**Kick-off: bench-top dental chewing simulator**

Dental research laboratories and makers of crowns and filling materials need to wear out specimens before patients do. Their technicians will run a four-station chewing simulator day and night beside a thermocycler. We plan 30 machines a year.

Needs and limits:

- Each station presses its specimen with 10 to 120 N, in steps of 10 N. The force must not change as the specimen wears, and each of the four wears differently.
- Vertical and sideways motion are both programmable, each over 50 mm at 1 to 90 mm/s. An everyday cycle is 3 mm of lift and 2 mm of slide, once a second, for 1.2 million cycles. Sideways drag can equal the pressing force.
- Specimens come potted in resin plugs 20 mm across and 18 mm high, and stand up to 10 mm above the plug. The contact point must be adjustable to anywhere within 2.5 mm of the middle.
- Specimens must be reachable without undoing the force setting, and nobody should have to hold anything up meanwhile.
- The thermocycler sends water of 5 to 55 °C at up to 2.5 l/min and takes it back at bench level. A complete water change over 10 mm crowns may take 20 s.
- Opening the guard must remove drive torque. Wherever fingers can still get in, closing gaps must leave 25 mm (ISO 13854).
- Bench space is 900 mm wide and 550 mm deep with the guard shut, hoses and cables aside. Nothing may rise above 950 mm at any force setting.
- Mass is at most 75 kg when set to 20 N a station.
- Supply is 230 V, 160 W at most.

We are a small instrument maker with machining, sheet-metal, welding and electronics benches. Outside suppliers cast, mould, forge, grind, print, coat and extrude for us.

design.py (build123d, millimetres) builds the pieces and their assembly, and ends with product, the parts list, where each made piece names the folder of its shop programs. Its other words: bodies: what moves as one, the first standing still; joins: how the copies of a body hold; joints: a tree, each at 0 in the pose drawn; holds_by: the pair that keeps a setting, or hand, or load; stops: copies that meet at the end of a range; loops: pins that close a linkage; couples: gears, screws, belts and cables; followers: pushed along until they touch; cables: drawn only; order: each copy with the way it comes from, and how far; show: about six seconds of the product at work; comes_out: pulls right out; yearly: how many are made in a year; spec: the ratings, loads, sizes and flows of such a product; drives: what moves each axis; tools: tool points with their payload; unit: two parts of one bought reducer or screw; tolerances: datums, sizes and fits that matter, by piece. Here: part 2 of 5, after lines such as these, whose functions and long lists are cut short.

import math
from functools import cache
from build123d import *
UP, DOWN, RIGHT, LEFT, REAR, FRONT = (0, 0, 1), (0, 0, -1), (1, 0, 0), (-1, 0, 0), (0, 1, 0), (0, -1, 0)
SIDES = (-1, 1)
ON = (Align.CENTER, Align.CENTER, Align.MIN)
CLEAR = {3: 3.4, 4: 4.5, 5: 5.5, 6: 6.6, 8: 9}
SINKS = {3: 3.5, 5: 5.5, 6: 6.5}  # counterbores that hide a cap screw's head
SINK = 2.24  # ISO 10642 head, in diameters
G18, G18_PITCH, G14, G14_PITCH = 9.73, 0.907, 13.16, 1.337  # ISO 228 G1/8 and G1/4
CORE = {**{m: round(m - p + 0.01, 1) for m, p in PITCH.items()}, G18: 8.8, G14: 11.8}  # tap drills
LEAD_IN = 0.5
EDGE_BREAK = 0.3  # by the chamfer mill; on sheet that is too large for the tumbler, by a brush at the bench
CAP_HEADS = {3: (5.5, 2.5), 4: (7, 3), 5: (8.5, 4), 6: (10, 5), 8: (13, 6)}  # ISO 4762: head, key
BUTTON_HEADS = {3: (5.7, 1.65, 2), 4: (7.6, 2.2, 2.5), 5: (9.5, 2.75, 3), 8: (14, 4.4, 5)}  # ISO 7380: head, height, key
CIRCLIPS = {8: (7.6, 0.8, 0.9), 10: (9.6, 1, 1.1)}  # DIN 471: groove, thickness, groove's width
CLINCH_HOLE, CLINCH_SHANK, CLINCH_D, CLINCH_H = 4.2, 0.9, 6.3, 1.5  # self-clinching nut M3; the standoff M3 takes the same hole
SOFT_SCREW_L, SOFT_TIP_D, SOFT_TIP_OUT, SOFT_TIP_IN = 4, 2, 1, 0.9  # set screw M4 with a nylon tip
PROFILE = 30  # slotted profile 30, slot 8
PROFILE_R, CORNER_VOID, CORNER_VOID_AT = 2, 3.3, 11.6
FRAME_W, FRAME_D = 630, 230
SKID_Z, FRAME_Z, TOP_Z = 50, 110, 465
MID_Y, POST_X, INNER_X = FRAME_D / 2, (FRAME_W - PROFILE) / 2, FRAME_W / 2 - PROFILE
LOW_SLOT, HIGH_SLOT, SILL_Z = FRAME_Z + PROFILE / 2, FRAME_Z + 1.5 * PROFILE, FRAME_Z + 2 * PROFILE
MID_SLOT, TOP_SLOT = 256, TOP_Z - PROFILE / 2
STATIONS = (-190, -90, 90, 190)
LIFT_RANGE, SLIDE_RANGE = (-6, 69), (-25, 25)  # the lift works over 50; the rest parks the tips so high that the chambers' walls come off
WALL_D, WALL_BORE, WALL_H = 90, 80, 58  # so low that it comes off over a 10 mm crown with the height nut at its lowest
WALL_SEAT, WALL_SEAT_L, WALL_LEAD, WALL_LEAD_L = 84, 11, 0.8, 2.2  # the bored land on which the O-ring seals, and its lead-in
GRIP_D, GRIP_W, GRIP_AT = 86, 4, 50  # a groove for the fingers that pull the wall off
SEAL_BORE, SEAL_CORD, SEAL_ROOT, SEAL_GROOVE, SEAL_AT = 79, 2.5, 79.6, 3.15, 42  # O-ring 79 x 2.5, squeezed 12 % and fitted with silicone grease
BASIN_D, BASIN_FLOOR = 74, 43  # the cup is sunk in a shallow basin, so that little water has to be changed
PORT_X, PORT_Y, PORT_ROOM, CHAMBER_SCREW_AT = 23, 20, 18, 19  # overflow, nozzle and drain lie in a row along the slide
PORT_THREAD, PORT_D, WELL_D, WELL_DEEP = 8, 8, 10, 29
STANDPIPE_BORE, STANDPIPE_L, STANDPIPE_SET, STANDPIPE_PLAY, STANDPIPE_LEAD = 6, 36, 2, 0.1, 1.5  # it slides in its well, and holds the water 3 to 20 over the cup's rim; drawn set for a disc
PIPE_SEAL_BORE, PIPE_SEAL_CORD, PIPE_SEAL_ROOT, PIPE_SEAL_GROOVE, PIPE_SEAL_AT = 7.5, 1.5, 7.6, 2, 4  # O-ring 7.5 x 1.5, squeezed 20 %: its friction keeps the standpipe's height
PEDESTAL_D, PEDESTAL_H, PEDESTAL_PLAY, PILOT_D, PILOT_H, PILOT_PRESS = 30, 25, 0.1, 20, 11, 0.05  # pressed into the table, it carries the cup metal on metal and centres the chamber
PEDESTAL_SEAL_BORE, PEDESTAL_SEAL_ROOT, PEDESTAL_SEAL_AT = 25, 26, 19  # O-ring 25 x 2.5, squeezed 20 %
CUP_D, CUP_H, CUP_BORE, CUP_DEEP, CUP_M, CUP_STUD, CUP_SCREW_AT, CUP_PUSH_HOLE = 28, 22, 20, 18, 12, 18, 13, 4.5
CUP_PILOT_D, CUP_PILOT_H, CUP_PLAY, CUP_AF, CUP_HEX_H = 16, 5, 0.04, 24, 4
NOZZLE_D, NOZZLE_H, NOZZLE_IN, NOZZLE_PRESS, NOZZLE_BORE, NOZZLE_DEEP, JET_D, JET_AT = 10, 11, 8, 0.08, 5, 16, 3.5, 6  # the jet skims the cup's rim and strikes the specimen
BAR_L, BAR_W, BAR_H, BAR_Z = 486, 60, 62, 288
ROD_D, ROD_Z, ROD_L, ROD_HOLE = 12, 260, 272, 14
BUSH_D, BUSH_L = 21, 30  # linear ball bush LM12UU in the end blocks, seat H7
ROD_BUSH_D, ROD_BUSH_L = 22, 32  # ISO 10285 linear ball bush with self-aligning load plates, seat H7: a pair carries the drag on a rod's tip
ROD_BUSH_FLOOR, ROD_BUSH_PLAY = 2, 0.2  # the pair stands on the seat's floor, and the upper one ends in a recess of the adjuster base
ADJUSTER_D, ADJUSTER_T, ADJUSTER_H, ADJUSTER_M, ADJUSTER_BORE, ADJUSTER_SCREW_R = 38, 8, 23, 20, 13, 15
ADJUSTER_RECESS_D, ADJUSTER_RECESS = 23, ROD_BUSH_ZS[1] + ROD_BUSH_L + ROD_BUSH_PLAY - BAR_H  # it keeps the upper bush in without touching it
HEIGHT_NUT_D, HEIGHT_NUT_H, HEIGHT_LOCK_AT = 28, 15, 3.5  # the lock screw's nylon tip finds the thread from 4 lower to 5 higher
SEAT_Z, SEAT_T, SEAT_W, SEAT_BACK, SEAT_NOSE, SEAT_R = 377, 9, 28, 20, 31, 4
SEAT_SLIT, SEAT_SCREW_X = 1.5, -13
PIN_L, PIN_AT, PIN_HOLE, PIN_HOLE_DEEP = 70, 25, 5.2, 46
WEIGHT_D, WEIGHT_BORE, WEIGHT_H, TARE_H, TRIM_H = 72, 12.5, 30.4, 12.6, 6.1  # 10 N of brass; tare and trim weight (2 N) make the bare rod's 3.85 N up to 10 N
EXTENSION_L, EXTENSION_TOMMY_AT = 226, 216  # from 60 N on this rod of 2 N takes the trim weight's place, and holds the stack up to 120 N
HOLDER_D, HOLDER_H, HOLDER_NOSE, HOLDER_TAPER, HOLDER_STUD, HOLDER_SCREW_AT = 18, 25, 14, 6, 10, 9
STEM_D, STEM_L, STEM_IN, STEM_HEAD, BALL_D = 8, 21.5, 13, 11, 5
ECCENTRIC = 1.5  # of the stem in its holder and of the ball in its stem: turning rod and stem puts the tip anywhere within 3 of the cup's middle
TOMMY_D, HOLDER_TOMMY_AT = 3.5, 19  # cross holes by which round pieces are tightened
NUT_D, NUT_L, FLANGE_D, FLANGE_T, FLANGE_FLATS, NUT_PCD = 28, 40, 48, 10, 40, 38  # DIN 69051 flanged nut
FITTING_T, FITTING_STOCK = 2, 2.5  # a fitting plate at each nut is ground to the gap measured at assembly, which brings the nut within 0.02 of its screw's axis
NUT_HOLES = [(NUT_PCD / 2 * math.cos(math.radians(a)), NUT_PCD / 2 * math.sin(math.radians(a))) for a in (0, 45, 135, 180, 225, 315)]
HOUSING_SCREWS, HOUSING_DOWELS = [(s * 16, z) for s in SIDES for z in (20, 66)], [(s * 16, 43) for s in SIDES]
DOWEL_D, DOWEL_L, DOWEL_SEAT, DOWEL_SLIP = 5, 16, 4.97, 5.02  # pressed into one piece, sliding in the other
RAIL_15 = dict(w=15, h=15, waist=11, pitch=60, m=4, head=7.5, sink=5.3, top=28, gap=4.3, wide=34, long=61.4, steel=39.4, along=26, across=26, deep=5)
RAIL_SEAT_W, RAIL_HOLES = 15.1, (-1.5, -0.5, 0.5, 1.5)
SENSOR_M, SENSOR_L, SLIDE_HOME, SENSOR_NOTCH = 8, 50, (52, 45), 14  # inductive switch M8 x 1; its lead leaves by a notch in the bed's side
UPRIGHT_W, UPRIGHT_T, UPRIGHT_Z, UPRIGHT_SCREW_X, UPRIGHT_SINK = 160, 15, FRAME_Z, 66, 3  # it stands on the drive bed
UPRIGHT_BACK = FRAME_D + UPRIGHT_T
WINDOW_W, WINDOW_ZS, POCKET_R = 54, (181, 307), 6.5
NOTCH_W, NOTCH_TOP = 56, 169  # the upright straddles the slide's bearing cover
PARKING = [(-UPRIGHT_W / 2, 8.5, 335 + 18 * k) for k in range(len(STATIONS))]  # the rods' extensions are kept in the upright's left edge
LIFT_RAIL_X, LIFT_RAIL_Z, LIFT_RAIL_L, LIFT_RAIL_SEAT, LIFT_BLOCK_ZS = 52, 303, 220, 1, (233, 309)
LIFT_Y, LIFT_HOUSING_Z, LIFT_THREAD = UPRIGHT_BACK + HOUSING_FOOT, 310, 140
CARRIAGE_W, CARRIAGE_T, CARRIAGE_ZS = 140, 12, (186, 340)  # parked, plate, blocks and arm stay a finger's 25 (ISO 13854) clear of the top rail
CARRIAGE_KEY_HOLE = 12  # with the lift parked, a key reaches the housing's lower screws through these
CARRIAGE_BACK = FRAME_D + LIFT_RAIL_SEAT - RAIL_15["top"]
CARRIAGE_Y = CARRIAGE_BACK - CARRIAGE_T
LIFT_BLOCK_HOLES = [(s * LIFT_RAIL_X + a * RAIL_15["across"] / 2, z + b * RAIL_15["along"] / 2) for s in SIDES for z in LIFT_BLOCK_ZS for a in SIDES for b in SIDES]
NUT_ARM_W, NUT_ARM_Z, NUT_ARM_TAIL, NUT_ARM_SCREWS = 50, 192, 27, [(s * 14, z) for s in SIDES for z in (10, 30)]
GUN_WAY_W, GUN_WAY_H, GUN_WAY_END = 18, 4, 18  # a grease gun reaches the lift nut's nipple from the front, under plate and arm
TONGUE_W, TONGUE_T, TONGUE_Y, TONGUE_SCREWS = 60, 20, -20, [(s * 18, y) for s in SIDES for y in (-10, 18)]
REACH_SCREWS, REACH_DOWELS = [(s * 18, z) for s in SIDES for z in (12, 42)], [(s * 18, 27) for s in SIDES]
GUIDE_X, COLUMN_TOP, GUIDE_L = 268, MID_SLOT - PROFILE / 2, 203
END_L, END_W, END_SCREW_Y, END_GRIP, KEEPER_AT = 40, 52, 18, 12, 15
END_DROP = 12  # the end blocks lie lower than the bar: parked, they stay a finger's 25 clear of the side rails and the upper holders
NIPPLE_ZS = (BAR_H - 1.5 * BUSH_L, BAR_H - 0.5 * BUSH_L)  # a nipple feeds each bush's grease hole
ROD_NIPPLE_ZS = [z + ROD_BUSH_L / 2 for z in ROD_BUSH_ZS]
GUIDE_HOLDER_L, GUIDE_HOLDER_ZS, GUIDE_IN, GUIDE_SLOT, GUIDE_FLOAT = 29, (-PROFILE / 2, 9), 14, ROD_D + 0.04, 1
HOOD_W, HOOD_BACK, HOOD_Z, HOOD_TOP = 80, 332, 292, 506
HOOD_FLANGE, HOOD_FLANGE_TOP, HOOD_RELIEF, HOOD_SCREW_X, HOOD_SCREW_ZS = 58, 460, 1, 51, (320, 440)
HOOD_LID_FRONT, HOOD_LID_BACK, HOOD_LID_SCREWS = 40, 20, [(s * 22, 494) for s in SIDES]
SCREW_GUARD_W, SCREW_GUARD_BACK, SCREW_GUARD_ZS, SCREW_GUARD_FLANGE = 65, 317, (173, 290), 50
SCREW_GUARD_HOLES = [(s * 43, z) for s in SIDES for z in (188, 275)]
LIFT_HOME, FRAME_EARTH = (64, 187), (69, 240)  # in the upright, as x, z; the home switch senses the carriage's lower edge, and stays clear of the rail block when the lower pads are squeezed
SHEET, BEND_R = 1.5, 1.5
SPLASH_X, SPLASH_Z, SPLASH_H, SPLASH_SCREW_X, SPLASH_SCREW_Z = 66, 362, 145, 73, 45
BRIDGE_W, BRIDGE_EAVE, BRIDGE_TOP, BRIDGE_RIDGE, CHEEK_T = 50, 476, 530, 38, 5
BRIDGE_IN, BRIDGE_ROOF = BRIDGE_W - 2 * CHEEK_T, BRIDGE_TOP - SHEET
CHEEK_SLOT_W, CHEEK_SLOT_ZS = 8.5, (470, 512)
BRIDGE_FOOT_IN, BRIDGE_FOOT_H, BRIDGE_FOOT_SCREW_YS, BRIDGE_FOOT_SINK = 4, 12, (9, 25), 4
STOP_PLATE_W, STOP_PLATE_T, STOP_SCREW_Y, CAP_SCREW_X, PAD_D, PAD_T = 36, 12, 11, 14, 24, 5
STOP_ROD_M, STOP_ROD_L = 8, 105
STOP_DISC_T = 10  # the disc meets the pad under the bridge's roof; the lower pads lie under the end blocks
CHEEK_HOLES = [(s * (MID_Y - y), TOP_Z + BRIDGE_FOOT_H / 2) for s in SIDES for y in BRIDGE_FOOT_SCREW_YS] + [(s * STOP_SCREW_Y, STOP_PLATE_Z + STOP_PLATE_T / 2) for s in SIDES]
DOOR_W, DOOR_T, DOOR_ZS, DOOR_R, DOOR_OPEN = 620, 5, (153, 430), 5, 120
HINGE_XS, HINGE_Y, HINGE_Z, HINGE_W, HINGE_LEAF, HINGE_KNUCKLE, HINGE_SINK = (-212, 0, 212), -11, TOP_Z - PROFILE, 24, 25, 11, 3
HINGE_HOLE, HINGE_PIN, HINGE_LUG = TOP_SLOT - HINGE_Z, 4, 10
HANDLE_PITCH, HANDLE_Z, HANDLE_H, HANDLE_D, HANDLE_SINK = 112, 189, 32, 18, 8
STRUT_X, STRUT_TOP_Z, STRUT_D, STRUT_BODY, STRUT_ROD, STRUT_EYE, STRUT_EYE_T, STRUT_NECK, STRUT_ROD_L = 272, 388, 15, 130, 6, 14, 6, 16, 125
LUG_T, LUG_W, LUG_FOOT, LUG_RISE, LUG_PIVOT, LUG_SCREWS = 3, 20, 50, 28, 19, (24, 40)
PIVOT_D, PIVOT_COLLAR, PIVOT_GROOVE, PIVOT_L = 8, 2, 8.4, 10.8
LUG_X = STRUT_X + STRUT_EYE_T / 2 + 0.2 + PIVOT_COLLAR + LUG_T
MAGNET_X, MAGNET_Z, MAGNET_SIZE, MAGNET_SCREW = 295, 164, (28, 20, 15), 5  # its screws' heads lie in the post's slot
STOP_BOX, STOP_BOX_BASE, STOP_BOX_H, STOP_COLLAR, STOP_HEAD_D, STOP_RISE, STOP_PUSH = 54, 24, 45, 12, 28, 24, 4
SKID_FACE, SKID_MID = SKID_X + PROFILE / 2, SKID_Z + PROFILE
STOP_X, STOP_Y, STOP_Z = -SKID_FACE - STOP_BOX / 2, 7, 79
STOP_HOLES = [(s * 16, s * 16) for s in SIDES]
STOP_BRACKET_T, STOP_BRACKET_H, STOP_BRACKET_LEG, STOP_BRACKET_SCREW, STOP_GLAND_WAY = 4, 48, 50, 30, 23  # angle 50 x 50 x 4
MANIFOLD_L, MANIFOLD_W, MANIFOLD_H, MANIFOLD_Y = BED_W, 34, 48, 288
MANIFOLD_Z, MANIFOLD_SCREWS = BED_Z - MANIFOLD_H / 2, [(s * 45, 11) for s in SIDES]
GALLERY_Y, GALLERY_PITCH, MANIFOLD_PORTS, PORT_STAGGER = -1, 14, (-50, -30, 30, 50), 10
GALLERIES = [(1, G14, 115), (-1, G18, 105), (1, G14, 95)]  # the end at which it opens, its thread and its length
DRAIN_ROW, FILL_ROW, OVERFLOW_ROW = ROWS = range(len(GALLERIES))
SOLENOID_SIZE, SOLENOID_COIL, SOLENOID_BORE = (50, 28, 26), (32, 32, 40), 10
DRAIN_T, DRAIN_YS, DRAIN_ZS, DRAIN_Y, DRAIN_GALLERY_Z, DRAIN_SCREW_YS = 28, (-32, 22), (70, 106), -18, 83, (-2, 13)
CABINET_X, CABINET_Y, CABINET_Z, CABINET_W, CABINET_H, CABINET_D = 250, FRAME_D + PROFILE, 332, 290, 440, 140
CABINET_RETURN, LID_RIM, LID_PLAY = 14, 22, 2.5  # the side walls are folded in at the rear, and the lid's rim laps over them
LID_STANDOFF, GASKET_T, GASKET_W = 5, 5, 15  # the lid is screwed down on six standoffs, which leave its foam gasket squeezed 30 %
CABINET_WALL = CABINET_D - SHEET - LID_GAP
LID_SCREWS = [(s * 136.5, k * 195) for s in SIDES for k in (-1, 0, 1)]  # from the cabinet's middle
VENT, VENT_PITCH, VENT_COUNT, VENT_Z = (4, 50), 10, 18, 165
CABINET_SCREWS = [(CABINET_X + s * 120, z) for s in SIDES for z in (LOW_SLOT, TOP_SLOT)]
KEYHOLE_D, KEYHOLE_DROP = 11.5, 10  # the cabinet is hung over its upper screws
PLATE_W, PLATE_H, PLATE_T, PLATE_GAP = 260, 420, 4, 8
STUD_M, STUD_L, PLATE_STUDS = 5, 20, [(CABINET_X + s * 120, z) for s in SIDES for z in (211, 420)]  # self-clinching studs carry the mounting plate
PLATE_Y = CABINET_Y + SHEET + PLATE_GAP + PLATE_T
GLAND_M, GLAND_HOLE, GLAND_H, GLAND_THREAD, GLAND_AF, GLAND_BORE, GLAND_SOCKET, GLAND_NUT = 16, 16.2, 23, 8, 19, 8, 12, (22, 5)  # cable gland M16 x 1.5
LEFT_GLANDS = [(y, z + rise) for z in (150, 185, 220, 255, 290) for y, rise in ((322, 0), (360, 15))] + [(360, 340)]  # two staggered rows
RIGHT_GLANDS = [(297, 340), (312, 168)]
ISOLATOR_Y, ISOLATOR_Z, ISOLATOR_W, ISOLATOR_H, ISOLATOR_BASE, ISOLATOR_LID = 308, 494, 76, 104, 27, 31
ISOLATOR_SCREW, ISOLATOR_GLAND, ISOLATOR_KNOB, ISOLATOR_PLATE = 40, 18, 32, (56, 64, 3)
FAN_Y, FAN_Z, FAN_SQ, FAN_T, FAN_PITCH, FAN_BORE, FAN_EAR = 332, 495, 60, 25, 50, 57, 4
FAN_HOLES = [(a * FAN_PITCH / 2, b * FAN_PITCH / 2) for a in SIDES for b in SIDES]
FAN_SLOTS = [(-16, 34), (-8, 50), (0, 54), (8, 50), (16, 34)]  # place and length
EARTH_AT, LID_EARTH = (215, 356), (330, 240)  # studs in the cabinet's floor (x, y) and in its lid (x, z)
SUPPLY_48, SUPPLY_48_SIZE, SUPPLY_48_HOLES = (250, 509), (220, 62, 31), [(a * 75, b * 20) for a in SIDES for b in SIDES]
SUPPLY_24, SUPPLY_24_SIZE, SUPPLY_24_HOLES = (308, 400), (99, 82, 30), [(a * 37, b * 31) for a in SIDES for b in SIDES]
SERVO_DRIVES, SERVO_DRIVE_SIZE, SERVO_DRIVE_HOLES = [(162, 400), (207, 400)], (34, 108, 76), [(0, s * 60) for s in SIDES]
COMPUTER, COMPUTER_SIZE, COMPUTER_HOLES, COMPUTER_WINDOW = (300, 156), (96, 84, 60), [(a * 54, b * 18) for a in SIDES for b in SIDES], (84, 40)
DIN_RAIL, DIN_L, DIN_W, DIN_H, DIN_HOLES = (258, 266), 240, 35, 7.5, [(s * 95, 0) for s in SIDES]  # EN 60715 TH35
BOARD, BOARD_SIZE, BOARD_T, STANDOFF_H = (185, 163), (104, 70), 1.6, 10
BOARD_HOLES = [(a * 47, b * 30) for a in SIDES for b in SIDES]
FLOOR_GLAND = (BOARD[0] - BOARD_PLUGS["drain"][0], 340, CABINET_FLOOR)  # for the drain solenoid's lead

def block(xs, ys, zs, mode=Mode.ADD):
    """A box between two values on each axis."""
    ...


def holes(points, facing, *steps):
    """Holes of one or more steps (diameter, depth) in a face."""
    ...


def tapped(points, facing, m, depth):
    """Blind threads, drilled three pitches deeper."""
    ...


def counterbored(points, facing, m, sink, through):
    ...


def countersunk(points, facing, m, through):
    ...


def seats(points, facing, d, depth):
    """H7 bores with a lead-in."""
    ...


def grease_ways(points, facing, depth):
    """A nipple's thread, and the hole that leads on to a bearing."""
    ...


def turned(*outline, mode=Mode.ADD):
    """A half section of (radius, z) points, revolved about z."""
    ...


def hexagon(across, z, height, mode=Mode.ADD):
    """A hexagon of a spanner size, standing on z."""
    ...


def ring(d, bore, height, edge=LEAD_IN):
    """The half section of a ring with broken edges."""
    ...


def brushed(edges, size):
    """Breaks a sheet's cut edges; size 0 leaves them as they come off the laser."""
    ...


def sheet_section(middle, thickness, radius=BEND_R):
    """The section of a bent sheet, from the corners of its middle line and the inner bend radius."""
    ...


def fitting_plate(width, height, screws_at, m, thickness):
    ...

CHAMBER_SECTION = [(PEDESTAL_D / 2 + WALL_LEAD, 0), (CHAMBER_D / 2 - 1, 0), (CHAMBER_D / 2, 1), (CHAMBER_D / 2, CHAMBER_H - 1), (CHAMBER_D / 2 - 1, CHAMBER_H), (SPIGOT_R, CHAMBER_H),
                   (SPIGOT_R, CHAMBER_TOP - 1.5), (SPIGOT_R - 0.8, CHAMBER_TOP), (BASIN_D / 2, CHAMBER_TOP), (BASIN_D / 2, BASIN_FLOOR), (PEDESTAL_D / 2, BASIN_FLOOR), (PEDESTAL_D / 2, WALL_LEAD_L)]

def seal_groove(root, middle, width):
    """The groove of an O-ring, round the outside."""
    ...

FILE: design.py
def make_chamber_base():
    """The two outer ports are alike: the front one's well takes the standpipe, the rear one drains the floor."""
    wells = [(PORT_X, s * PORT_Y, BASIN_FLOOR) for s in SIDES]
    with BuildPart() as base:
        turned(*CHAMBER_SECTION)
        seal_groove(SEAL_ROOT, SEAL_AT, SEAL_GROOVE)
        holes([(PORT_X, k * PORT_Y, 0) for k in (-1, 0, 1)], DOWN, (G18, PORT_THREAD), (CORE[G18], PORT_THREAD + 3), (PORT_D, BASIN_FLOOR))
        seats(wells, UP, WELL_D, WELL_DEEP - 1)
        holes(wells, UP, (WELL_D - 0.2, WELL_DEEP))  # the drill runs on past the reamer
        tapped([(-CHAMBER_SCREW_AT, s * CHAMBER_SCREW_AT, 0) for s in SIDES], DOWN, 5, 15)
    return base.part


PILOT_R, PEDESTAL_R, CUP_SEAT = (PILOT_D + PILOT_PRESS) / 2, (PEDESTAL_D - PEDESTAL_PLAY) / 2, PEDESTAL_H - CUP_PILOT_H - 1
PEDESTAL_SECTION = [(0, -PILOT_H), (PILOT_R - 0.3, -PILOT_H), (PILOT_R, 1 - PILOT_H), (PILOT_R, 0), (PEDESTAL_R, 0), (PEDESTAL_R, PEDESTAL_H - LEAD_IN), (PEDESTAL_R - LEAD_IN, PEDESTAL_H),
                    (CUP_PILOT_D / 2 + LEAD_IN, PEDESTAL_H), (CUP_PILOT_D / 2, PEDESTAL_H - LEAD_IN), (CUP_PILOT_D / 2, CUP_SEAT), (0, CUP_SEAT)]
PEDESTAL_THREAD = CUP_STUD - CUP_PILOT_H + 2


def make_pedestal():
    """Bronze, so that the stainless cup doesn't seize in it; both grow alike with heat."""
    with BuildPart() as pedestal:
        turned(*PEDESTAL_SECTION)
        seal_groove(PEDESTAL_SEAL_ROOT, PEDESTAL_SEAL_AT, SEAL_GROOVE)
        tapped([(0, 0, CUP_SEAT)], UP, CUP_M, PEDESTAL_THREAD)
    return pedestal.part


STANDPIPE_R = (WELL_D - STANDPIPE_PLAY) / 2
STANDPIPE_SECTION = [(STANDPIPE_BORE / 2, 0), (STANDPIPE_R - LEAD_IN, 0), (STANDPIPE_R, STANDPIPE_LEAD), (STANDPIPE_R, STANDPIPE_L - LEAD_IN), (STANDPIPE_R - LEAD_IN, STANDPIPE_L), (STANDPIPE_BORE / 2, STANDPIPE_L)]


def make_standpipe():
    with BuildPart() as pipe:
        turned(*STANDPIPE_SECTION)
        seal_groove(PIPE_SEAL_ROOT, PIPE_SEAL_AT, PIPE_SEAL_GROOVE)
    return pipe.part


WALL_SECTION = [(WALL_SEAT / 2 + WALL_LEAD, 0), *ring(WALL_D, WALL_BORE, WALL_H)[1:-1], (WALL_BORE / 2, WALL_SEAT_L), (WALL_SEAT / 2, WALL_SEAT_L), (WALL_SEAT / 2, WALL_LEAD_L)]


def make_chamber_wall():
    with BuildPart() as wall:
        turned(*WALL_SECTION)
        turned((GRIP_D / 2, GRIP_AT), (WALL_D, GRIP_AT), (WALL_D, GRIP_AT + GRIP_W), (GRIP_D / 2, GRIP_AT + GRIP_W), mode=Mode.SUBTRACT)
    return wall.part


CUP_PILOT_R = (CUP_PILOT_D - CUP_PLAY) / 2
CUP_SECTION = [(0, -CUP_STUD), (CUP_M / 2 - 1.2, -CUP_STUD), (CUP_M / 2, 1.2 - CUP_STUD), (CUP_M / 2, -CUP_PILOT_H), (CUP_PILOT_R - LEAD_IN, -CUP_PILOT_H), (CUP_PILOT_R, LEAD_IN - CUP_PILOT_H), (CUP_PILOT_R, 0),
               (CUP_D / 2, 0), (CUP_D / 2, CUP_H - LEAD_IN), (CUP_D / 2 - LEAD_IN, CUP_H), (CUP_BORE / 2, CUP_H), (CUP_BORE / 2, CUP_H - CUP_DEEP), (0, CUP_H - CUP_DEEP)]
RELIEFS = {6: (4.5, 2), 12: (9.6, 3.15), 20: (18.5, 2)}  # thread reliefs: diameter, width


def relief(m, shoulder, way):
    """The groove in which a thread runs out at its shoulder; way is the side on which the thread lies."""
    d, width = RELIEFS[m]
    turned((d / 2, shoulder), (m / 2 + 0.5, shoulder), (m / 2 + 0.5, shoulder + way * width), (d / 2, shoulder + way * width), mode=Mode.SUBTRACT)


def make_specimen_cup():
    """A socket spanner draws it down on its pedestal with 10 N m, or 4 kN; the tip's drag at 120 N asks 0.5 kN."""
    with BuildPart() as cup:
        turned(*CUP_SECTION)
        relief(CUP_M, -CUP_PILOT_H, -1)
        with BuildSketch(Plane.XY.offset(CUP_H)):
            Circle(CUP_D)
            RegularPolygon(CUP_AF / 2, 6, major_radius=False, mode=Mode.SUBTRACT)
        extrude(amount=-CUP_HEX_H, mode=Mode.SUBTRACT)
        holes([(0, -CUP_D / 2, CUP_SCREW_AT)], FRONT, (4, CUP_D / 2))
        holes([(0, 0, -CUP_STUD)], DOWN, (CUP_PUSH_HOLE, CUP_STUD + CUP_H))  # a pin pushes the specimen out
    return cup.part


NOZZLE_FOOT, NOZZLE_ROOF = (PORT_D + NOZZLE_PRESS) / 2, NOZZLE_DEEP - NOZZLE_IN
NOZZLE_SECTION = [(NOZZLE_BORE / 2, -NOZZLE_IN), (NOZZLE_FOOT - 0.3, -NOZZLE_IN), (NOZZLE_FOOT, 1 - NOZZLE_IN), (NOZZLE_FOOT, 0), (NOZZLE_D / 2, 0),
                  (NOZZLE_D / 2, NOZZLE_H - LEAD_IN), (NOZZLE_D / 2 - LEAD_IN, NOZZLE_H), (0, NOZZLE_H), (0, NOZZLE_ROOF), (NOZZLE_BORE / 2, NOZZLE_ROOF)]


def make_nozzle():
    """Pressed in with its jet toward the cup, which lies toward -x."""
    with BuildPart() as nozzle:
        turned(*NOZZLE_SECTION)
        holes([(-NOZZLE_D / 2, 0, JET_AT)], LEFT, (JET_D, NOZZLE_D / 2))
    return nozzle.part


# ================================================================ lift axis
def make_upright():
    """Origin on the front face, at the bench's level."""
    with BuildPart() as plate:
        with BuildSketch(Plane.XZ):
            with Locations((0, (UPRIGHT_Z + TOP_Z) / 2)):
                Rectangle(UPRIGHT_W, TOP_Z - UPRIGHT_Z)
            with Locations((0, sum(WINDOW_ZS) / 2)):
                RectangleRounded(WINDOW_W, WINDOW_ZS[1] - WINDOW_ZS[0], POCKET_R, mode=Mode.SUBTRACT)
            with Locations((0, UPRIGHT_Z)):
                RectangleRounded(NOTCH_W, 2 * (NOTCH_TOP - UPRIGHT_Z), POCKET_R, mode=Mode.SUBTRACT)
        extrude(amount=-UPRIGHT_T)
        with BuildSketch(Plane.XZ):  # rail seats, right through
            with Locations(*[(s * LIFT_RAIL_X, (UPRIGHT_Z + TOP_Z) / 2) for s in SIDES]):
                Rectangle(RAIL_SEAT_W, TOP_Z - UPRIGHT_Z)
        extrude(amount=-LIFT_RAIL_SEAT, mode=Mode.SUBTRACT)
        with BuildSketch(Plane.XZ):  # rebates for the splash sheets
            with Locations(*[(s * (SPLASH_X - 1 + PROFILE), SPLASH_Z) for s in SIDES]):
                RectangleRounded(2 * PROFILE, SPLASH_H + 2 * POCKET_R, POCKET_R)
        extrude(amount=-SHEET, mode=Mode.SUBTRACT)
        holes([(s * LIFT_RAIL_X, 0, LIFT_RAIL_Z + k * RAIL_15["pitch"]) for s in SIDES for k in RAIL_HOLES], FRONT, (4, UPRIGHT_T))
        holes([(s * SPLASH_SCREW_X, 0, SPLASH_Z + t * SPLASH_SCREW_Z) for s in SIDES for t in SIDES], FRONT, (4, UPRIGHT_T))
        holes([(x, 0, LIFT_HOUSING_Z + z) for x, z in HOUSING_SCREWS], FRONT, (CLEAR[6], UPRIGHT_T))
        holes([(x, 0, LIFT_HOUSING_Z + z) for x, z in HOUSING_DOWELS], FRONT, (DOWEL_SLIP, UPRIGHT_T))
        tapped(PARKING, LEFT, 6, HOLDER_STUD + 2)
        counterbored([(s * UPRIGHT_SCREW_X, UPRIGHT_T, z) for s in SIDES for z in (LOW_SLOT, HIGH_SLOT, TOP_SLOT)], REAR, 6, UPRIGHT_SINK, UPRIGHT_T)
        tapped([(s * HOOD_SCREW_X, UPRIGHT_T, z) for s in SIDES for z in HOOD_SCREW_ZS] + [(x, UPRIGHT_T, z) for x, z in SCREW_GUARD_HOLES], REAR, 4, 8)
        tapped([(FRAME_EARTH[0], UPRIGHT_T, FRAME_EARTH[1])], REAR, 5, 8)
        holes([(LIFT_HOME[0], 0, LIFT_HOME[1])], FRONT, (SENSOR_M, UPRIGHT_T))
    return plate.part


def make_carriage_plate():
    """Origin on the front face, at the bench's level."""
    with BuildPart() as plate:
        with BuildSketch(Plane.XZ):
            with Locations((0, sum(CARRIAGE_ZS) / 2)):
                RectangleRounded(CARRIAGE_W, CARRIAGE_ZS[1] - CARRIAGE_ZS[0], POCKET_R)
            with Locations((0, CARRIAGE_ZS[0])):
                RectangleRounded(GUN_WAY_W, 2 * (NUT_ARM_Z + GUN_WAY_H - CARRIAGE_ZS[0]), POCKET_R, mode=Mode.SUBTRACT)
        extrude(amount=-CARRIAGE_T)
        holes([(x, 0, z) for x, z in LIFT_BLOCK_HOLES], FRONT, (CLEAR[4], CARRIAGE_T))
        holes([(x, 0, NUT_ARM_Z + z) for x, z in NUT_ARM_SCREWS] + [(x, 0, BAR_Z + z) for x, z in REACH_SCREWS], FRONT, (CLEAR[6], CARRIAGE_T))
        holes([(x, 0, BAR_Z + z) for x, z in REACH_DOWELS], FRONT, (DOWEL_SLIP, CARRIAGE_T))
        holes([(x, 0, LIFT_HOUSING_Z + z - LIFT_RANGE[1]) for x, z in HOUSING_SCREWS[::2]], FRONT, (CARRIAGE_KEY_HOLE, CARRIAGE_T))
    return plate.part


NUT_ARM_FRONT = CARRIAGE_BACK + FITTING_T - LIFT_Y


def make_nut_arm():
    with BuildPart() as arm:
        block((-NUT_ARM_W / 2, NUT_ARM_W / 2), (NUT_ARM_FRONT, NUT_ARM_TAIL), (0, NUT_L))
        seats([(0, 0, 0)], DOWN, NUT_D, NUT_L)
        tapped([(x, y, 0) for x, y in NUT_HOLES], DOWN, 5, 12)
        tapped([(x, NUT_ARM_FRONT, z) for x, z in NUT_ARM_SCREWS], FRONT, 6, 15)
        with BuildSketch():
            with Locations((0, NUT_ARM_FRONT)):
                RectangleRounded(GUN_WAY_W, -2 * (NUT_ARM_FRONT + GUN_WAY_END), POCKET_R)
        extrude(amount=GUN_WAY_H, mode=Mode.SUBTRACT)
    return arm.part


def make_lift_fitting_plate(thickness=FITTING_T):
    """Between nut arm and carriage plate."""
    return fitting_plate(NUT_ARM_W, NUT_L - 2 * GUN_WAY_H, [(x, z - NUT_L / 2) for x, z in NUT_ARM_SCREWS], 6, thickness)


REACH_H, TONGUE_HALF = CARRIAGE_ZS[1] - BAR_Z, TONGUE_W / 2 - 0.05


def make_carriage_arm():
    """Origin under the middle of the crossbar, in whose pocket the tongue lies."""
    half, back = TONGUE_HALF, CARRIAGE_Y - MID_Y
    with BuildPart() as arm:
        block((-half, half), (TONGUE_Y + 1, back), (0, REACH_H))
        fillet(arm.edges().filter_by(Axis.Z).group_by(Axis.Y)[0], POCKET_R)
        block((-half, half), (TONGUE_Y, BAR_W / 2), (TONGUE_T, REACH_H), Mode.SUBTRACT)
        holes([(x, y, TONGUE_T) for x, y in TONGUE_SCREWS], UP, (6, TONGUE_T))
        tapped([(x, back, z) for x, z in REACH_SCREWS], REAR, 6, 15)
        holes([(x, back, z) for x, z in REACH_DOWELS], REAR, (DOWEL_SEAT, DOWEL_L / 2 + 2))
    return arm.part


def outward(x):
    return 1 if x > 0 else -1


def make_crossbar():
    with BuildPart() as bar:
        Box(BAR_L, BAR_W, BAR_H, align=ON)
        with BuildSketch():  # pocket for the carriage arm's tongue
            with Locations((0, TONGUE_Y + BAR_W / 2)):
                RectangleRounded(TONGUE_W, BAR_W, POCKET_R)
        extrude(amount=TONGUE_T, mode=Mode.SUBTRACT)
        seats([(x, 0, BAR_H) for x in STATIONS], UP, ROD_BUSH_D, BAR_H - ROD_BUSH_FLOOR)
        holes([(x, 0, BAR_H) for x in STATIONS], UP, (ROD_HOLE, BAR_H))
        tapped([(x + s * ADJUSTER_SCREW_R, 0, BAR_H) for x in STATIONS for s in SIDES], UP, 3, 9)
        holes([(x + outward(x) * PIN_AT, 0, BAR_H) for x in STATIONS], UP, (PIN_HOLE, PIN_HOLE_DEEP))
        tapped([(0, 0, BAR_H)], UP, STOP_ROD_M, 16)
        grease_ways([(x, BAR_W / 2, z) for x in STATIONS for z in ROD_NIPPLE_ZS], REAR, BAR_W / 2)
        counterbored([(x, y, BAR_H) for x, y in TONGUE_SCREWS], UP, 6, SINKS[6], BAR_H)
        for s in SIDES:
            tapped([(s * BAR_L / 2, t * END_SCREW_Y, BAR_H / 2 - END_DROP) for t in SIDES], (s, 0, 0), 6, 15)
    return bar.part


def make_end_block():
    """Origin on the guide shaft's axis; the crossbar lies toward -x."""
    inner = BAR_L / 2 - GUIDE_X
    with BuildPart() as end:
        block((inner, inner + END_L), (-END_W / 2, END_W / 2), (0, BAR_H))
        seats([(0, 0, BAR_H)], UP, BUSH_D, 2 * BUSH_L)
        holes([(0, 0, BAR_H)], UP, (ROD_HOLE, BAR_H))
        tapped([(-KEEPER_AT, 0, BAR_H)], UP, 4, 9)
        counterbored([(inner + END_L, s * END_SCREW_Y, BAR_H / 2) for s in SIDES], RIGHT, 6, END_L - END_GRIP, END_L)
        for s, z in zip((1, -1), NIPPLE_ZS):
            grease_ways([(0, s * END_W / 2, z)], (0, s, 0), END_W / 2)
    return end.part


def make_shaft_holder():
    """Origin on the guide shaft's axis, level with the side rail's slot, which lies toward +x. The upper holder is turned over, and its set screw clamps the shaft endwise."""
    outer, (low, high) = INNER_X - GUIDE_X, GUIDE_HOLDER_ZS
    with BuildPart() as holder:
        block((outer - GUIDE_HOLDER_L, outer), (-END_W / 2, END_W / 2), GUIDE_HOLDER_ZS)
        with BuildSketch(Plane.XY.offset(high)):
            SlotCenterToCenter(2 * GUIDE_FLOAT, GUIDE_SLOT)
        extrude(amount=-GUIDE_IN, mode=Mode.SUBTRACT)
        counterbored([(outer - GUIDE_HOLDER_L, s * END_SCREW_Y, 0) for s in SIDES], LEFT, 6, GUIDE_HOLDER_L - END_GRIP, GUIDE_HOLDER_L)
        holes([(0, 0, low)], DOWN, (5, high - low))
    return holder.part


def shaft_section(length):
    r = ROD_D / 2
    return [(0, 0), (r - LEAD_IN, 0), (r, LEAD_IN), (r, length - LEAD_IN), (r - LEAD_IN, length), (0, length)]


def make_guide_shaft():
    with BuildPart() as shaft:
        turned(*shaft_section(GUIDE_L))
    return shaft.part


def make_splash_sheet(edge=EDGE_BREAK):
    with BuildPart() as sheet:
        with BuildSketch():
            with Locations(((SPLASH_X + FRAME_W / 2 - PROFILE_R) / 2, 0)):
                RectangleRounded(FRAME_W / 2 - PROFILE_R - SPLASH_X, SPLASH_H, 2)
        extrude(amount=SHEET)
        brushed(sheet.faces().filter_by(Plane.XY).edges(), edge)
        holes([(SPLASH_SCREW_X, s * SPLASH_SCREW_Z, SHEET) for s in SIDES], UP, (CLEAR[4], SHEET))
        holes([(POST_X, s * SPLASH_SCREW_Z, SHEET) for s in SIDES], UP, (CLEAR[5], SHEET))
    return sheet.part


def hat_section(width, back, flange):
    """Flanges on the upright's rear face, and a back at this y of the machine."""
    side, deep = width / 2 - SHEET / 2, back - UPRIGHT_BACK - SHEET / 2
    return sheet_section([(-flange, SHEET / 2), (-side, SHEET / 2), (-side, deep), (side, deep), (side, SHEET / 2), (flange, SHEET / 2)], SHEET)

def make_screw_guard():
    """Covers the lift's screw, nut and window; origin on the upright's rear face, at the bench's level."""
    low, high = SCREW_GUARD_ZS
    with BuildPart() as cover:
        extrude(Pos(0, 0, low) * hat_section(SCREW_GUARD_W, SCREW_GUARD_BACK, SCREW_GUARD_FLANGE), amount=high - low, dir=UP)
        holes([(x, SHEET, z) for x, z in SCREW_GUARD_HOLES], REAR, (CLEAR[4], SHEET))
    return cover.part


def make_motor_hood():
    """Origin on the upright's rear face, at the bench's level."""
    top = HOOD_TOP - SHEET - BEND_R
    with BuildPart() as hood:
        extrude(Pos(0, 0, HOOD_Z) * hat_section(HOOD_W, HOOD_BACK, HOOD_FLANGE), amount=top - HOOD_Z, dir=UP)
        block((-HOOD_FLANGE, HOOD_FLANGE), (0, SHEET + BEND_R + HOOD_RELIEF), (HOOD_FLANGE_TOP, top), Mode.SUBTRACT)
        holes([(s * HOOD_SCREW_X, SHEET, z) for s in SIDES for z in HOOD_SCREW_ZS], REAR, (CLEAR[4], SHEET))
        holes([(x, HOOD_BACK - UPRIGHT_BACK, z) for x, z in HOOD_LID_SCREWS], REAR, (CLINCH_HOLE, SHEET))
    return hood.part


def make_hood_lid():
    """Origin on the upright's rear face, at the bench's level."""
    front, back, top = SHEET + BEND_R + HOOD_RELIEF - SHEET / 2, HOOD_BACK - UPRIGHT_BACK + SHEET / 2, HOOD_TOP - SHEET / 2
    middle = [(front, HOOD_TOP - HOOD_LID_FRONT), (front, top), (back, top), (back, HOOD_TOP - HOOD_LID_BACK)]
    with BuildPart() as lid:
        extrude(Plane.YZ * sheet_section(middle, SHEET), amount=HOOD_W / 2, both=True)
        holes([(x, back + SHEET / 2, z) for x, z in HOOD_LID_SCREWS], REAR, (CLEAR[3], SHEET))
    return lid.part


# ================================================================ load rods
def make_load_rod():
    with BuildPart() as rod:
        turned(*shaft_section(ROD_L))
        tapped([(0, 0, 0)], DOWN, 6, HOLDER_STUD + 2)
        tapped([(0, 0, ROD_L)], UP, 6, HOLDER_STUD + 2)  # for the extension
    return rod.part


EXTENSION_SECTION = [(0, -HOLDER_STUD), (2.2, -HOLDER_STUD), (3, 0.8 - HOLDER_STUD), (3, 0), (ROD_D / 2, 0), *shaft_section(EXTENSION_L)[3:]]


def make_rod_extension():
    with BuildPart() as extension:
        turned(*EXTENSION_SECTION)
        relief(6, 0, -1)
        holes([(ROD_D / 2, 0, EXTENSION_TOMMY_AT)], RIGHT, (TOMMY_D, ROD_D))
    return extension.part


ADJUSTER_SECTION = [(ADJUSTER_RECESS_D / 2, 0), (ADJUSTER_D / 2, 0), (ADJUSTER_D / 2, ADJUSTER_T), (ADJUSTER_M / 2, ADJUSTER_T),
                    (ADJUSTER_M / 2, ADJUSTER_H - 0.8), (ADJUSTER_M / 2 - 0.8, ADJUSTER_H), (ADJUSTER_BORE / 2, ADJUSTER_H),
                    (ADJUSTER_BORE / 2, ADJUSTER_RECESS), (ADJUSTER_RECESS_D / 2, ADJUSTER_RECESS)]


def make_adjuster_base():
    with BuildPart() as base:
        turned(*ADJUSTER_SECTION)
        relief(ADJUSTER_M, ADJUSTER_T, 1)
        countersunk([(s * ADJUSTER_SCREW_R, 0, ADJUSTER_T) for s in SIDES], UP, 3, ADJUSTER_T)
    return base.part


HEIGHT_NUT_SECTION = ring(HEIGHT_NUT_D, ADJUSTER_M, HEIGHT_NUT_H, 0.3)


def make_height_nut():
    """Knurled outside; the knurl isn't drawn"""
    with BuildPart() as nut:
        turned(*HEIGHT_NUT_SECTION)
        holes([(0, HEIGHT_NUT_D / 2, HEIGHT_LOCK_AT)], REAR, (4, HEIGHT_NUT_D / 2))
    return nut.part


def make_weight_seat():
    with BuildPart() as seat:
        with BuildSketch():
            with Locations(((SEAT_NOSE - SEAT_BACK) / 2, 0)):
                RectangleRounded(SEAT_NOSE + SEAT_BACK, SEAT_W, SEAT_R)
        extrude(amount=SEAT_T)
        seats([(0, 0, SEAT_T)], UP, ROD_D, SEAT_T)
        holes([(PIN_AT, 0, SEAT_T)], UP, (DOWEL_SEAT, SEAT_T))
        holes([(SEAT_SCREW_X, -SEAT_W / 2, SEAT_T / 2)], FRONT, (4, SEAT_W), (CLEAR[4], SEAT_W / 2))
        block((-SEAT_BACK, 0), (-SEAT_SLIT / 2, SEAT_SLIT / 2), (0, SEAT_T), Mode.SUBTRACT)
    return seat.part


WEIGHT_SECTION, TARE_SECTION, TRIM_SECTION = (ring(WEIGHT_D, WEIGHT_BORE, height) for height in (WEIGHT_H, TARE_H, TRIM_H))


def make_weight():
    with BuildPart() as weight:
        turned(*WEIGHT_SECTION)
    return weight.part


def make_tare_weight():
    with BuildPart() as weight:
        turned(*TARE_SECTION)
    return weight.part


def make_trim_weight():
    with BuildPart() as weight:
        turned(*TRIM_SECTION)
    return weight.part


HOLDER_SECTION = [(0, 0), (HOLDER_NOSE / 2, 0), (HOLDER_D / 2, HOLDER_TAPER), (HOLDER_D / 2, HOLDER_H),
                  (3, HOLDER_H), (3, HOLDER_H + HOLDER_STUD - 0.8), (2.2, HOLDER_H + HOLDER_STUD), (0, HOLDER_H + HOLDER_STUD)]


def make_tip_holder():
    with BuildPart() as holder:
        turned(*HOLDER_SECTION)
        relief(6, HOLDER_H, 1)
        seats([(0, -ECCENTRIC, 0)], DOWN, STEM_D, STEM_IN + 0.5)
        holes([(0, -ECCENTRIC, 0)], DOWN, (STEM_D - 0.2, STEM_IN + 1.5))  # the drill runs on past the reamer
        holes([(0, HOLDER_D / 2, HOLDER_SCREW_AT)], REAR, (4, HOLDER_D / 2))
        holes([(HOLDER_D / 2, 0, HOLDER_TOMMY_AT)], RIGHT, (TOMMY_D, HOLDER_D))
    return holder.part


STEM_R, SOCKET_D = STEM_D / 2 - 0.02, BALL_D + 0.05
STEM_SECTION = [(0, 0), (STEM_HEAD / 2 - LEAD_IN, 0), (STEM_HEAD / 2, LEAD_IN), (STEM_HEAD / 2, STEM_L - STEM_IN), (STEM_R, STEM_L - STEM_IN), (STEM_R, STEM_L - LEAD_IN), (STEM_R - LEAD_IN, STEM_L), (0, STEM_L)]


def make_tip_stem():
    """The head bears on the holder's nose."""
    with BuildPart() as stem:
        turned(*STEM_SECTION)
        holes([(0, ECCENTRIC, 0)], DOWN, (SOCKET_D, BALL_D / 2))
    return stem.part


# ================================================================ bridge
def make_bridge_cheek():
    """Drawn flat: x along the bridge from its middle, y the height over the bench."""
    half = [(MID_Y, TOP_Z), (MID_Y, BRIDGE_EAVE), (BRIDGE_RIDGE / 2, BRIDGE_ROOF)]
    with BuildPart() as cheek:
        with BuildSketch() as outline:
            Polygon(*half, *[(-x, y) for x, y in half[::-1]], align=None)
            fillet(outline.vertices(), 2)
            with Locations((0, sum(CHEEK_SLOT_ZS) / 2)):  # the stop disc is watched through this slot
                SlotOverall(CHEEK_SLOT_ZS[1] - CHEEK_SLOT_ZS[0], CHEEK_SLOT_W, rotation=90, mode=Mode.SUBTRACT)
            with Locations(*CHEEK_HOLES):
                Circle(CLEAR[4] / 2, mode=Mode.SUBTRACT)
        extrude(amount=CHEEK_T)
    return cheek.part


ROOF_SLOPE = math.atan2(BRIDGE_ROOF - BRIDGE_EAVE, MID_Y - BRIDGE_RIDGE / 2)
CAP_HALF = [(BRIDGE_RIDGE / 2 + SHEET / 2 * math.tan(ROOF_SLOPE / 2), BRIDGE_ROOF + SHEET / 2),
            (MID_Y + SHEET / 2, BRIDGE_EAVE + SHEET / 2 * math.tan(math.pi / 4 - ROOF_SLOPE / 2)), (MID_Y + SHEET / 2, TOP_Z + 0.5)]
CAP_MIDDLE = [(-y, z) for y, z in CAP_HALF[::-1]] + CAP_HALF


def make_bridge_cap(edge=EDGE_BREAK):
    with BuildPart() as cap:
        extrude(Plane.YZ * sheet_section(CAP_MIDDLE, SHEET), amount=BRIDGE_W / 2, both=True)
        brushed(cap.faces().filter_by(Plane.YZ).edges() + cap.edges().filter_by(Axis.X).group_by(Axis.Z)[0], edge)
        holes([(s * CAP_SCREW_X, 0, BRIDGE_TOP) for s in SIDES], UP, (CLEAR[4], SHEET))
    return cap.part


def make_bridge_foot():
    """Origin at the frame's outer top edge."""
    with BuildPart() as foot:
        block((-BRIDGE_IN / 2, BRIDGE_IN / 2), (BRIDGE_FOOT_IN, PROFILE), (0, BRIDGE_FOOT_H))
        counterbored([(0, PROFILE / 2, BRIDGE_FOOT_H)], UP, 6, BRIDGE_FOOT_SINK, BRIDGE_FOOT_H)
        for s in SIDES:
            tapped([(s * BRIDGE_IN / 2, y, BRIDGE_FOOT_H / 2) for y in BRIDGE_FOOT_SCREW_YS], (s, 0, 0), 4, 9)
    return foot.part


def make_stop_plate():
    with BuildPart() as plate:
        Box(BRIDGE_IN, STOP_PLATE_W, STOP_PLATE_T, align=ON)
        holes([(s * CAP_SCREW_X, 0, STOP_PLATE_T) for s in SIDES], UP, (4, STOP_PLATE_T))
        for s in SIDES:
            tapped([(s * BRIDGE_IN / 2, t * STOP_SCREW_Y, STOP_PLATE_T / 2) for t in SIDES], (s, 0, 0), 4, 9)
    return plate.part


STOP_DISC_SECTION = ring(PAD_D, STOP_ROD_M, STOP_DISC_T, 0.3)


def make_stop_disc():
    with BuildPart() as disc:
        turned(*STOP_DISC_SECTION)
        holes([(0, PAD_D / 2, STOP_DISC_T / 2)], REAR, (4, PAD_D / 2))
    return disc.part


def make_stop_pad():
    with BuildPart() as pad:
        with BuildSketch():
            Circle(PAD_D / 2)
            Circle(ROD_HOLE / 2, mode=Mode.SUBTRACT)
        extrude(amount=PAD_T)
    return pad.part


# ================================================================ door and stop button
def make_door():
    """Drawn flat, its outside up: y is the height over the bench."""
    with BuildPart() as door:
        with BuildSketch():
            with Locations((0, sum(DOOR_ZS) / 2)):
                RectangleRounded(DOOR_W, DOOR_ZS[1] - DOOR_ZS[0], DOOR_R)
        extrude(amount=DOOR_T)
        holes([(x, HINGE_Z - HINGE_HOLE, DOOR_T) for x in HINGE_XS], UP, (CLEAR[5], DOOR_T))
        holes([(s * (LUG_X - x), STRUT_TOP_Z, DOOR_T) for s in SIDES for x in LUG_SCREWS], UP, (CLEAR[5], DOOR_T))
        holes([(s * HANDLE_PITCH / 2, HANDLE_Z, DOOR_T) for s in SIDES], UP, (CLEAR[6], DOOR_T))
        holes([(POST_X, MAGNET_Z + s * MAGNET_SCREW, DOOR_T) for s in SIDES], UP, (CLEAR[3], DOOR_T))
    return door.part


def make_strut_lug():
    """Origin at the outer corner: the foot runs along x, the pivot's leg along z."""
    middle = [(LUG_FOOT, LUG_T / 2), (LUG_T / 2, LUG_T / 2), (LUG_T / 2, LUG_RISE)]
    with BuildPart() as lug:
        extrude(Plane.XZ * sheet_section(middle, LUG_T, LUG_T), amount=LUG_W / 2, both=True)
        holes([(x, 0, LUG_T) for x in LUG_SCREWS], UP, (CLEAR[5], LUG_T))
        holes([(0, 0, LUG_PIVOT)], LEFT, (CLEAR[5], LUG_T))
    return lug.part


PIVOT_SECTION = [(2.5, 0), (6, 0), (6, PIVOT_COLLAR), (PIVOT_D / 2, PIVOT_COLLAR), (PIVOT_D / 2, PIVOT_L - 0.3), (PIVOT_D / 2 - 0.3, PIVOT_L), (2.5, PIVOT_L)]


def make_strut_pivot():
    with BuildPart() as pivot:
        turned(*PIVOT_SECTION)
        d, _, width = CIRCLIPS[PIVOT_D]
        turned((d / 2, PIVOT_GROOVE), (PIVOT_D, PIVOT_GROOVE), (PIVOT_D, PIVOT_GROOVE + width), (d / 2, PIVOT_GROOVE + width), mode=Mode.SUBTRACT)
    return pivot.part


def make_stop_bracket():
    """Origin at the outer corner, level with the button: the skid's leg runs along x, the box's along y."""
    t, zs = STOP_BRACKET_T, (-STOP_BRACKET_H / 2, STOP_BRACKET_H / 2)
    with BuildPart() as bracket:
        block((0, STOP_BRACKET_LEG), (0, t), zs)
        block((0, t), (0, STOP_BRACKET_LEG), zs)
        holes([(0, STOP_BOX / 2 - x, z) for x, z in STOP_HOLES], LEFT, (CLEAR[4], t))
        holes([(0, STOP_BOX / 2, 0)], LEFT, (STOP_GLAND_WAY, t))
        holes([(STOP_BRACKET_SCREW, 0, SKID_MID + s * PROFILE / 2 - STOP_Z) for s in SIDES], FRONT, (CLEAR[5], t))
    return bracket.part


# ================================================================ water
def gallery_end(row):
    """In the manifold's own axes, as are its ports."""
    return GALLERIES[row][0] * MANIFOLD_L / 2, GALLERY_Y, (FILL_ROW - row) * GALLERY_PITCH


def gallery_ports(row):
    return [(x - outward(x) * row * PORT_STAGGER, -MANIFOLD_W / 2, gallery_end(row)[2]) for x in MANIFOLD_PORTS]


def make_manifold():
    with BuildPart() as manifold:
        Box(MANIFOLD_L, MANIFOLD_W, MANIFOLD_H)
        for row, (end, size, length) in enumerate(GALLERIES):
            holes([gallery_end(row)], (end, 0, 0), (size, PORT_THREAD + 1), (CORE[size], length))
            holes(gallery_ports(row), FRONT, (G18, PORT_THREAD), (CORE[G18], MANIFOLD_W / 2 + GALLERY_Y))
        holes([(x, y, MANIFOLD_H / 2) for x, y in MANIFOLD_SCREWS], UP, (CLEAR[5], MANIFOLD_H))
    return manifold.part


def make_drain_block():
    """Origin on the valve's axis, at the bench's level."""
    back = DRAIN_YS[1] - DRAIN_Y
    with BuildPart() as drain:
        block((-DRAIN_T / 2, DRAIN_T / 2), (DRAIN_YS[0] - DRAIN_Y, back), DRAIN_ZS)
        holes([(0, 0, DRAIN_ZS[0])], DOWN, (G14, 12), (CORE[G14], 20))
        holes([(0, back, DRAIN_GALLERY_Z)], REAR, (G14, PORT_THREAD + 1), (CORE[G14], PORT_THREAD + 5), (SOLENOID_BORE, back))
        holes([(DRAIN_T / 2, y - DRAIN_Y, SKID_MID + PROFILE / 2) for y in DRAIN_SCREW_YS], RIGHT, (CLEAR[5], DRAIN_T))
    return drain.part


# ================================================================ cabinet
def tray(width, height, depth, edge):
    """A folded tray with open corners, its floor on z = 0."""
    inset = SHEET + BEND_R
    with BuildPart() as box:
        for plane, across, along in ((Plane.XZ, width, height), (Plane.YZ, height, width)):
            wall = across / 2 - SHEET / 2
            section = sheet_section([(-wall, depth), (-wall, SHEET / 2), (wall, SHEET / 2), (wall, depth)], SHEET)
            with BuildPart() as channel:
                extrude(plane * section, amount=along / 2 - inset, both=True)
                brushed(channel.faces().filter_by(plane).edges() + channel.edges().filter_by(Axis((0, 0, 0), plane.z_dir)).group_by(Axis.Z)[-1], edge)
    return box.part


def seen_from_rear(x, z):
    """A place on the cabinet's back or the mounting plate, as the fitter sees it."""
    return CABINET_X - x, z - CABINET_Z


def make_cabinet(edge=EDGE_BREAK):
    """Back and side walls in one sheet, drawn lying on the back: z runs to the lid, x to the machine's left, y up. Roof and floor are welded on all round."""
    left, right, side, top = CABINET_W / 2, -CABINET_W / 2, (CABINET_W - SHEET) / 2, CABINET_WALL - SHEET / 2
    half = [(side, SHEET / 2), (side, top), (left - CABINET_RETURN, top)]
    on_wall = lambda wall, places: [(wall, z - CABINET_Z, y - CABINET_Y) for y, z in places]
    with BuildPart() as box:
        extrude(Plane.XZ * sheet_section([(-x, z) for x, z in half[::-1]] + half, SHEET), amount=CABINET_H / 2 - SHEET, both=True)
        holes([(*seen_from_rear(*p), SHEET) for p in CABINET_SCREWS], UP, (CLEAR[6], SHEET))
        with BuildSketch():
            with Locations(*[seen_from_rear(x, z - KEYHOLE_DROP) for x, z in CABINET_SCREWS if z == TOP_SLOT]):
                Circle(KEYHOLE_D / 2)
                Rectangle(CLEAR[6], KEYHOLE_DROP, align=(Align.CENTER, Align.MIN))
        extrude(amount=SHEET, mode=Mode.SUBTRACT)
        holes([(*seen_from_rear(*p), SHEET) for p in PLATE_STUDS], UP, (STUD_M, SHEET))
        holes(on_wall(left, LEFT_GLANDS), RIGHT, (GLAND_HOLE, SHEET))
        holes(on_wall(right, RIGHT_GLANDS), LEFT, (GLAND_HOLE, SHEET))
        holes(on_wall(left, [(FAN_Y + a, FAN_Z + b) for a, b in FAN_HOLES]), RIGHT, (CLEAR[5], SHEET))
        holes(on_wall(right, [(ISOLATOR_Y, ISOLATOR_Z + s * ISOLATOR_SCREW) for s in SIDES]), LEFT, (CLEAR[4], SHEET))
        holes([(x, y, CABINET_WALL) for x, y in LID_SCREWS], UP, (CLINCH_HOLE, SHEET))
        with BuildSketch(Plane.YZ.offset(left)):  # the fan's grille
            for place, length in FAN_SLOTS:
                with Locations((FAN_Z - CABINET_Z + place, FAN_Y - CABINET_Y)):
                    SlotOverall(length, VENT[0], rotation=90)
        extrude(amount=-SHEET, mode=Mode.SUBTRACT)
        brushed(box.edges(Select.LAST).filter_by(Plane.YZ), edge)
    return box.part


def make_cabinet_roof(edge=EDGE_BREAK):
    """Origin at the middle of the front edge. The rear edge lies flush with the walls' returns, and presses into the lid's gasket."""
    with BuildPart() as roof:
        with BuildSketch():
            RectangleRounded(CABINET_W, CABINET_WALL, SHEET + BEND_R, align=(Align.CENTER, Align.MIN))
        extrude(amount=SHEET)
        brushed(roof.edges().group_by(Axis.Z)[-1], edge)
    return roof.part


def make_cabinet_floor(edge=EDGE_BREAK):
    on_floor = lambda x, y: (x - CABINET_X, y - CABINET_Y, 0)
    with BuildPart() as floor:
        add(make_cabinet_roof(edge=0))
        brushed(floor.edges().group_by(Axis.Z)[0], edge)
        holes([on_floor(*FLOOR_GLAND[:2])], DOWN, (GLAND_HOLE, SHEET))
        holes([on_floor(*EARTH_AT)], DOWN, (CLEAR[5], SHEET))
        with BuildSketch():  # the computer's sockets are reached from below
            with Locations(on_floor(COMPUTER[0], PLATE_Y + COMPUTER_SIZE[2] / 2)):
                RectangleRounded(*COMPUTER_WINDOW, 3)
        extrude(amount=SHEET, mode=Mode.SUBTRACT)
        brushed(floor.edges(Select.LAST).filter_by(Plane.XY), edge)
    return floor.part


LID_W, LID_H = CABINET_W + 2 * (SHEET + LID_PLAY), CABINET_H + 2 * (SHEET + LID_PLAY)


def make_cabinet_lid(edge=EDGE_BREAK):
    """Its corners lie outside the gasket."""
    with BuildPart() as lid:
        add(tray(LID_W, LID_H, LID_RIM, edge))
        with BuildSketch():
            with Locations((0, VENT_Z - CABINET_Z)):
                with GridLocations(VENT_PITCH, 1, VENT_COUNT, 1):
                    SlotOverall(VENT[1], VENT[0], rotation=90)
        extrude(amount=SHEET, mode=Mode.SUBTRACT)
        brushed(lid.edges(Select.LAST).filter_by(Plane.XY), edge)
        holes([(LID_EARTH[0] - CABINET_X, LID_EARTH[1] - CABINET_Z, SHEET)], UP, (CLEAR[5], SHEET))
        holes([(x, y, SHEET) for x, y in LID_SCREWS], UP, (CLEAR[3], SHEET))
    return lid.part


def make_lid_gasket():
    """A frame of closed-cell foam that reaches to the lid's bends."""
    width, height = (size - 2 * (SHEET + BEND_R) for size in (LID_W, LID_H))
    with BuildPart() as gasket:
        with BuildSketch():
            RectangleRounded(width, height, 2)
            RectangleRounded(width - 2 * GASKET_W, height - 2 * GASKET_W, 3, mode=Mode.SUBTRACT)
            with Locations(*LID_SCREWS):
                Circle(CLEAR[4] / 2, mode=Mode.SUBTRACT)
        extrude(amount=GASKET_T)
    return gasket.part


def spread(middles, pattern):
    """The holes of units on the mounting plate, as x, z."""
    return [(x - a, z + b) for x, z in middles for a, b in pattern]


PLATE_M4 = spread(SERVO_DRIVES, SERVO_DRIVE_HOLES), spread([COMPUTER], COMPUTER_HOLES), spread([DIN_RAIL], DIN_HOLES)


def make_mounting_plate():
    face = lambda places: [(*seen_from_rear(*p), PLATE_T) for p in places]
    with BuildPart() as plate:
        with BuildSketch():
            RectangleRounded(PLATE_W, PLATE_H, 3)
        extrude(amount=PLATE_T)
        holes(face(PLATE_STUDS), UP, (CLEAR[STUD_M], PLATE_T))
        holes(face(spread([SUPPLY_48], SUPPLY_48_HOLES)), UP, (CLEAR[4], PLATE_T))
        holes(face(spread([SUPPLY_24], SUPPLY_24_HOLES)), UP, (CLEAR[3], PLATE_T))
        holes(face(sum(PLATE_M4, [])), UP, (4, PLATE_T))
        holes(face(spread([BOARD], BOARD_HOLES)), UP, (3, PLATE_T))
    return plate.part


def make_io_board():
    with BuildPart() as board:
        with BuildSketch():
            Rectangle(*BOARD_SIZE)
            with Locations(*BOARD_HOLES):
                Circle(1.6, mode=Mode.SUBTRACT)
        extrude(amount=BOARD_T)
    return board.part


# ================================================================ standard parts
def shank(m, length, top=0):
    return [(0, -length), (0.4 * m, -length), (m / 2, 0.1 * m - length), (m / 2, top)]


def make_cap_screw(m, length):
    head, key = CAP_HEADS[m]
    with BuildPart() as screw:
        turned(*shank(m, length), (head / 2, 0), (head / 2, 0.9 * m), (0.45 * head, m), (0, m))
        hexagon(key, 0.45 * m, m, Mode.SUBTRACT)
    return screw.part


def make_button_screw(m, length):
    head, height, key = BUTTON_HEADS[m]
    with BuildPart() as screw:
        with BuildSketch(Plane.XZ):
            with BuildLine():
                Polyline((0.2 * head, height), (0, height), *shank(m, length), (head / 2, 0), (head / 2, 0.15 * height))
                RadiusArc((head / 2, 0.15 * height), (0.2 * head, height), -0.55 * head)
            make_face()
        revolve(axis=Axis.Z)
        hexagon(key, 0.4 * height, height, Mode.SUBTRACT)
    return screw.part


def make_countersunk_screw(m, length):
    with BuildPart() as screw:
        turned(*shank(m, length, (1 - SINK) * m / 2), (SINK * m / 2, 0), (0, 0))
        hexagon(BUTTON_HEADS[m][2], -0.45 * m, m, Mode.SUBTRACT)
    return screw.part


def make_set_screw(m, length):
    with BuildPart() as screw:
        turned(*shank(m, length), (0, 0))
        hexagon(m / 2, -m / 2, m, Mode.SUBTRACT)
    return screw.part


def make_lock_screw():
    """Origin at the end of its nylon tip."""
    with BuildPart() as screw:
        turned(*[(r, z + SOFT_SCREW_L) for r, z in shank(4, SOFT_SCREW_L - SOFT_TIP_OUT)], (0, SOFT_SCREW_L))
        hexagon(2, SOFT_SCREW_L - 1.5, 1.5, Mode.SUBTRACT)
        holes([(0, 0, SOFT_TIP_OUT)], DOWN, (SOFT_TIP_D, SOFT_TIP_IN))
    return screw.part


def make_lock_screw_tip():
    with BuildPart() as tip:
        Cylinder(SOFT_TIP_D / 2, SOFT_TIP_OUT + SOFT_TIP_IN, align=ON)
        chamfer(tip.edges().sort_by(Axis.Z)[0], 0.15)
    return tip.part


def make_fan_screw():
    """Pan head tapping screw 4.8 x 9.5."""
    with BuildPart() as screw:
        turned(*shank(4.8, 9.5), (4.55, 0), (4.55, 2.3), (3, 4), (0, 4))
    return screw.part
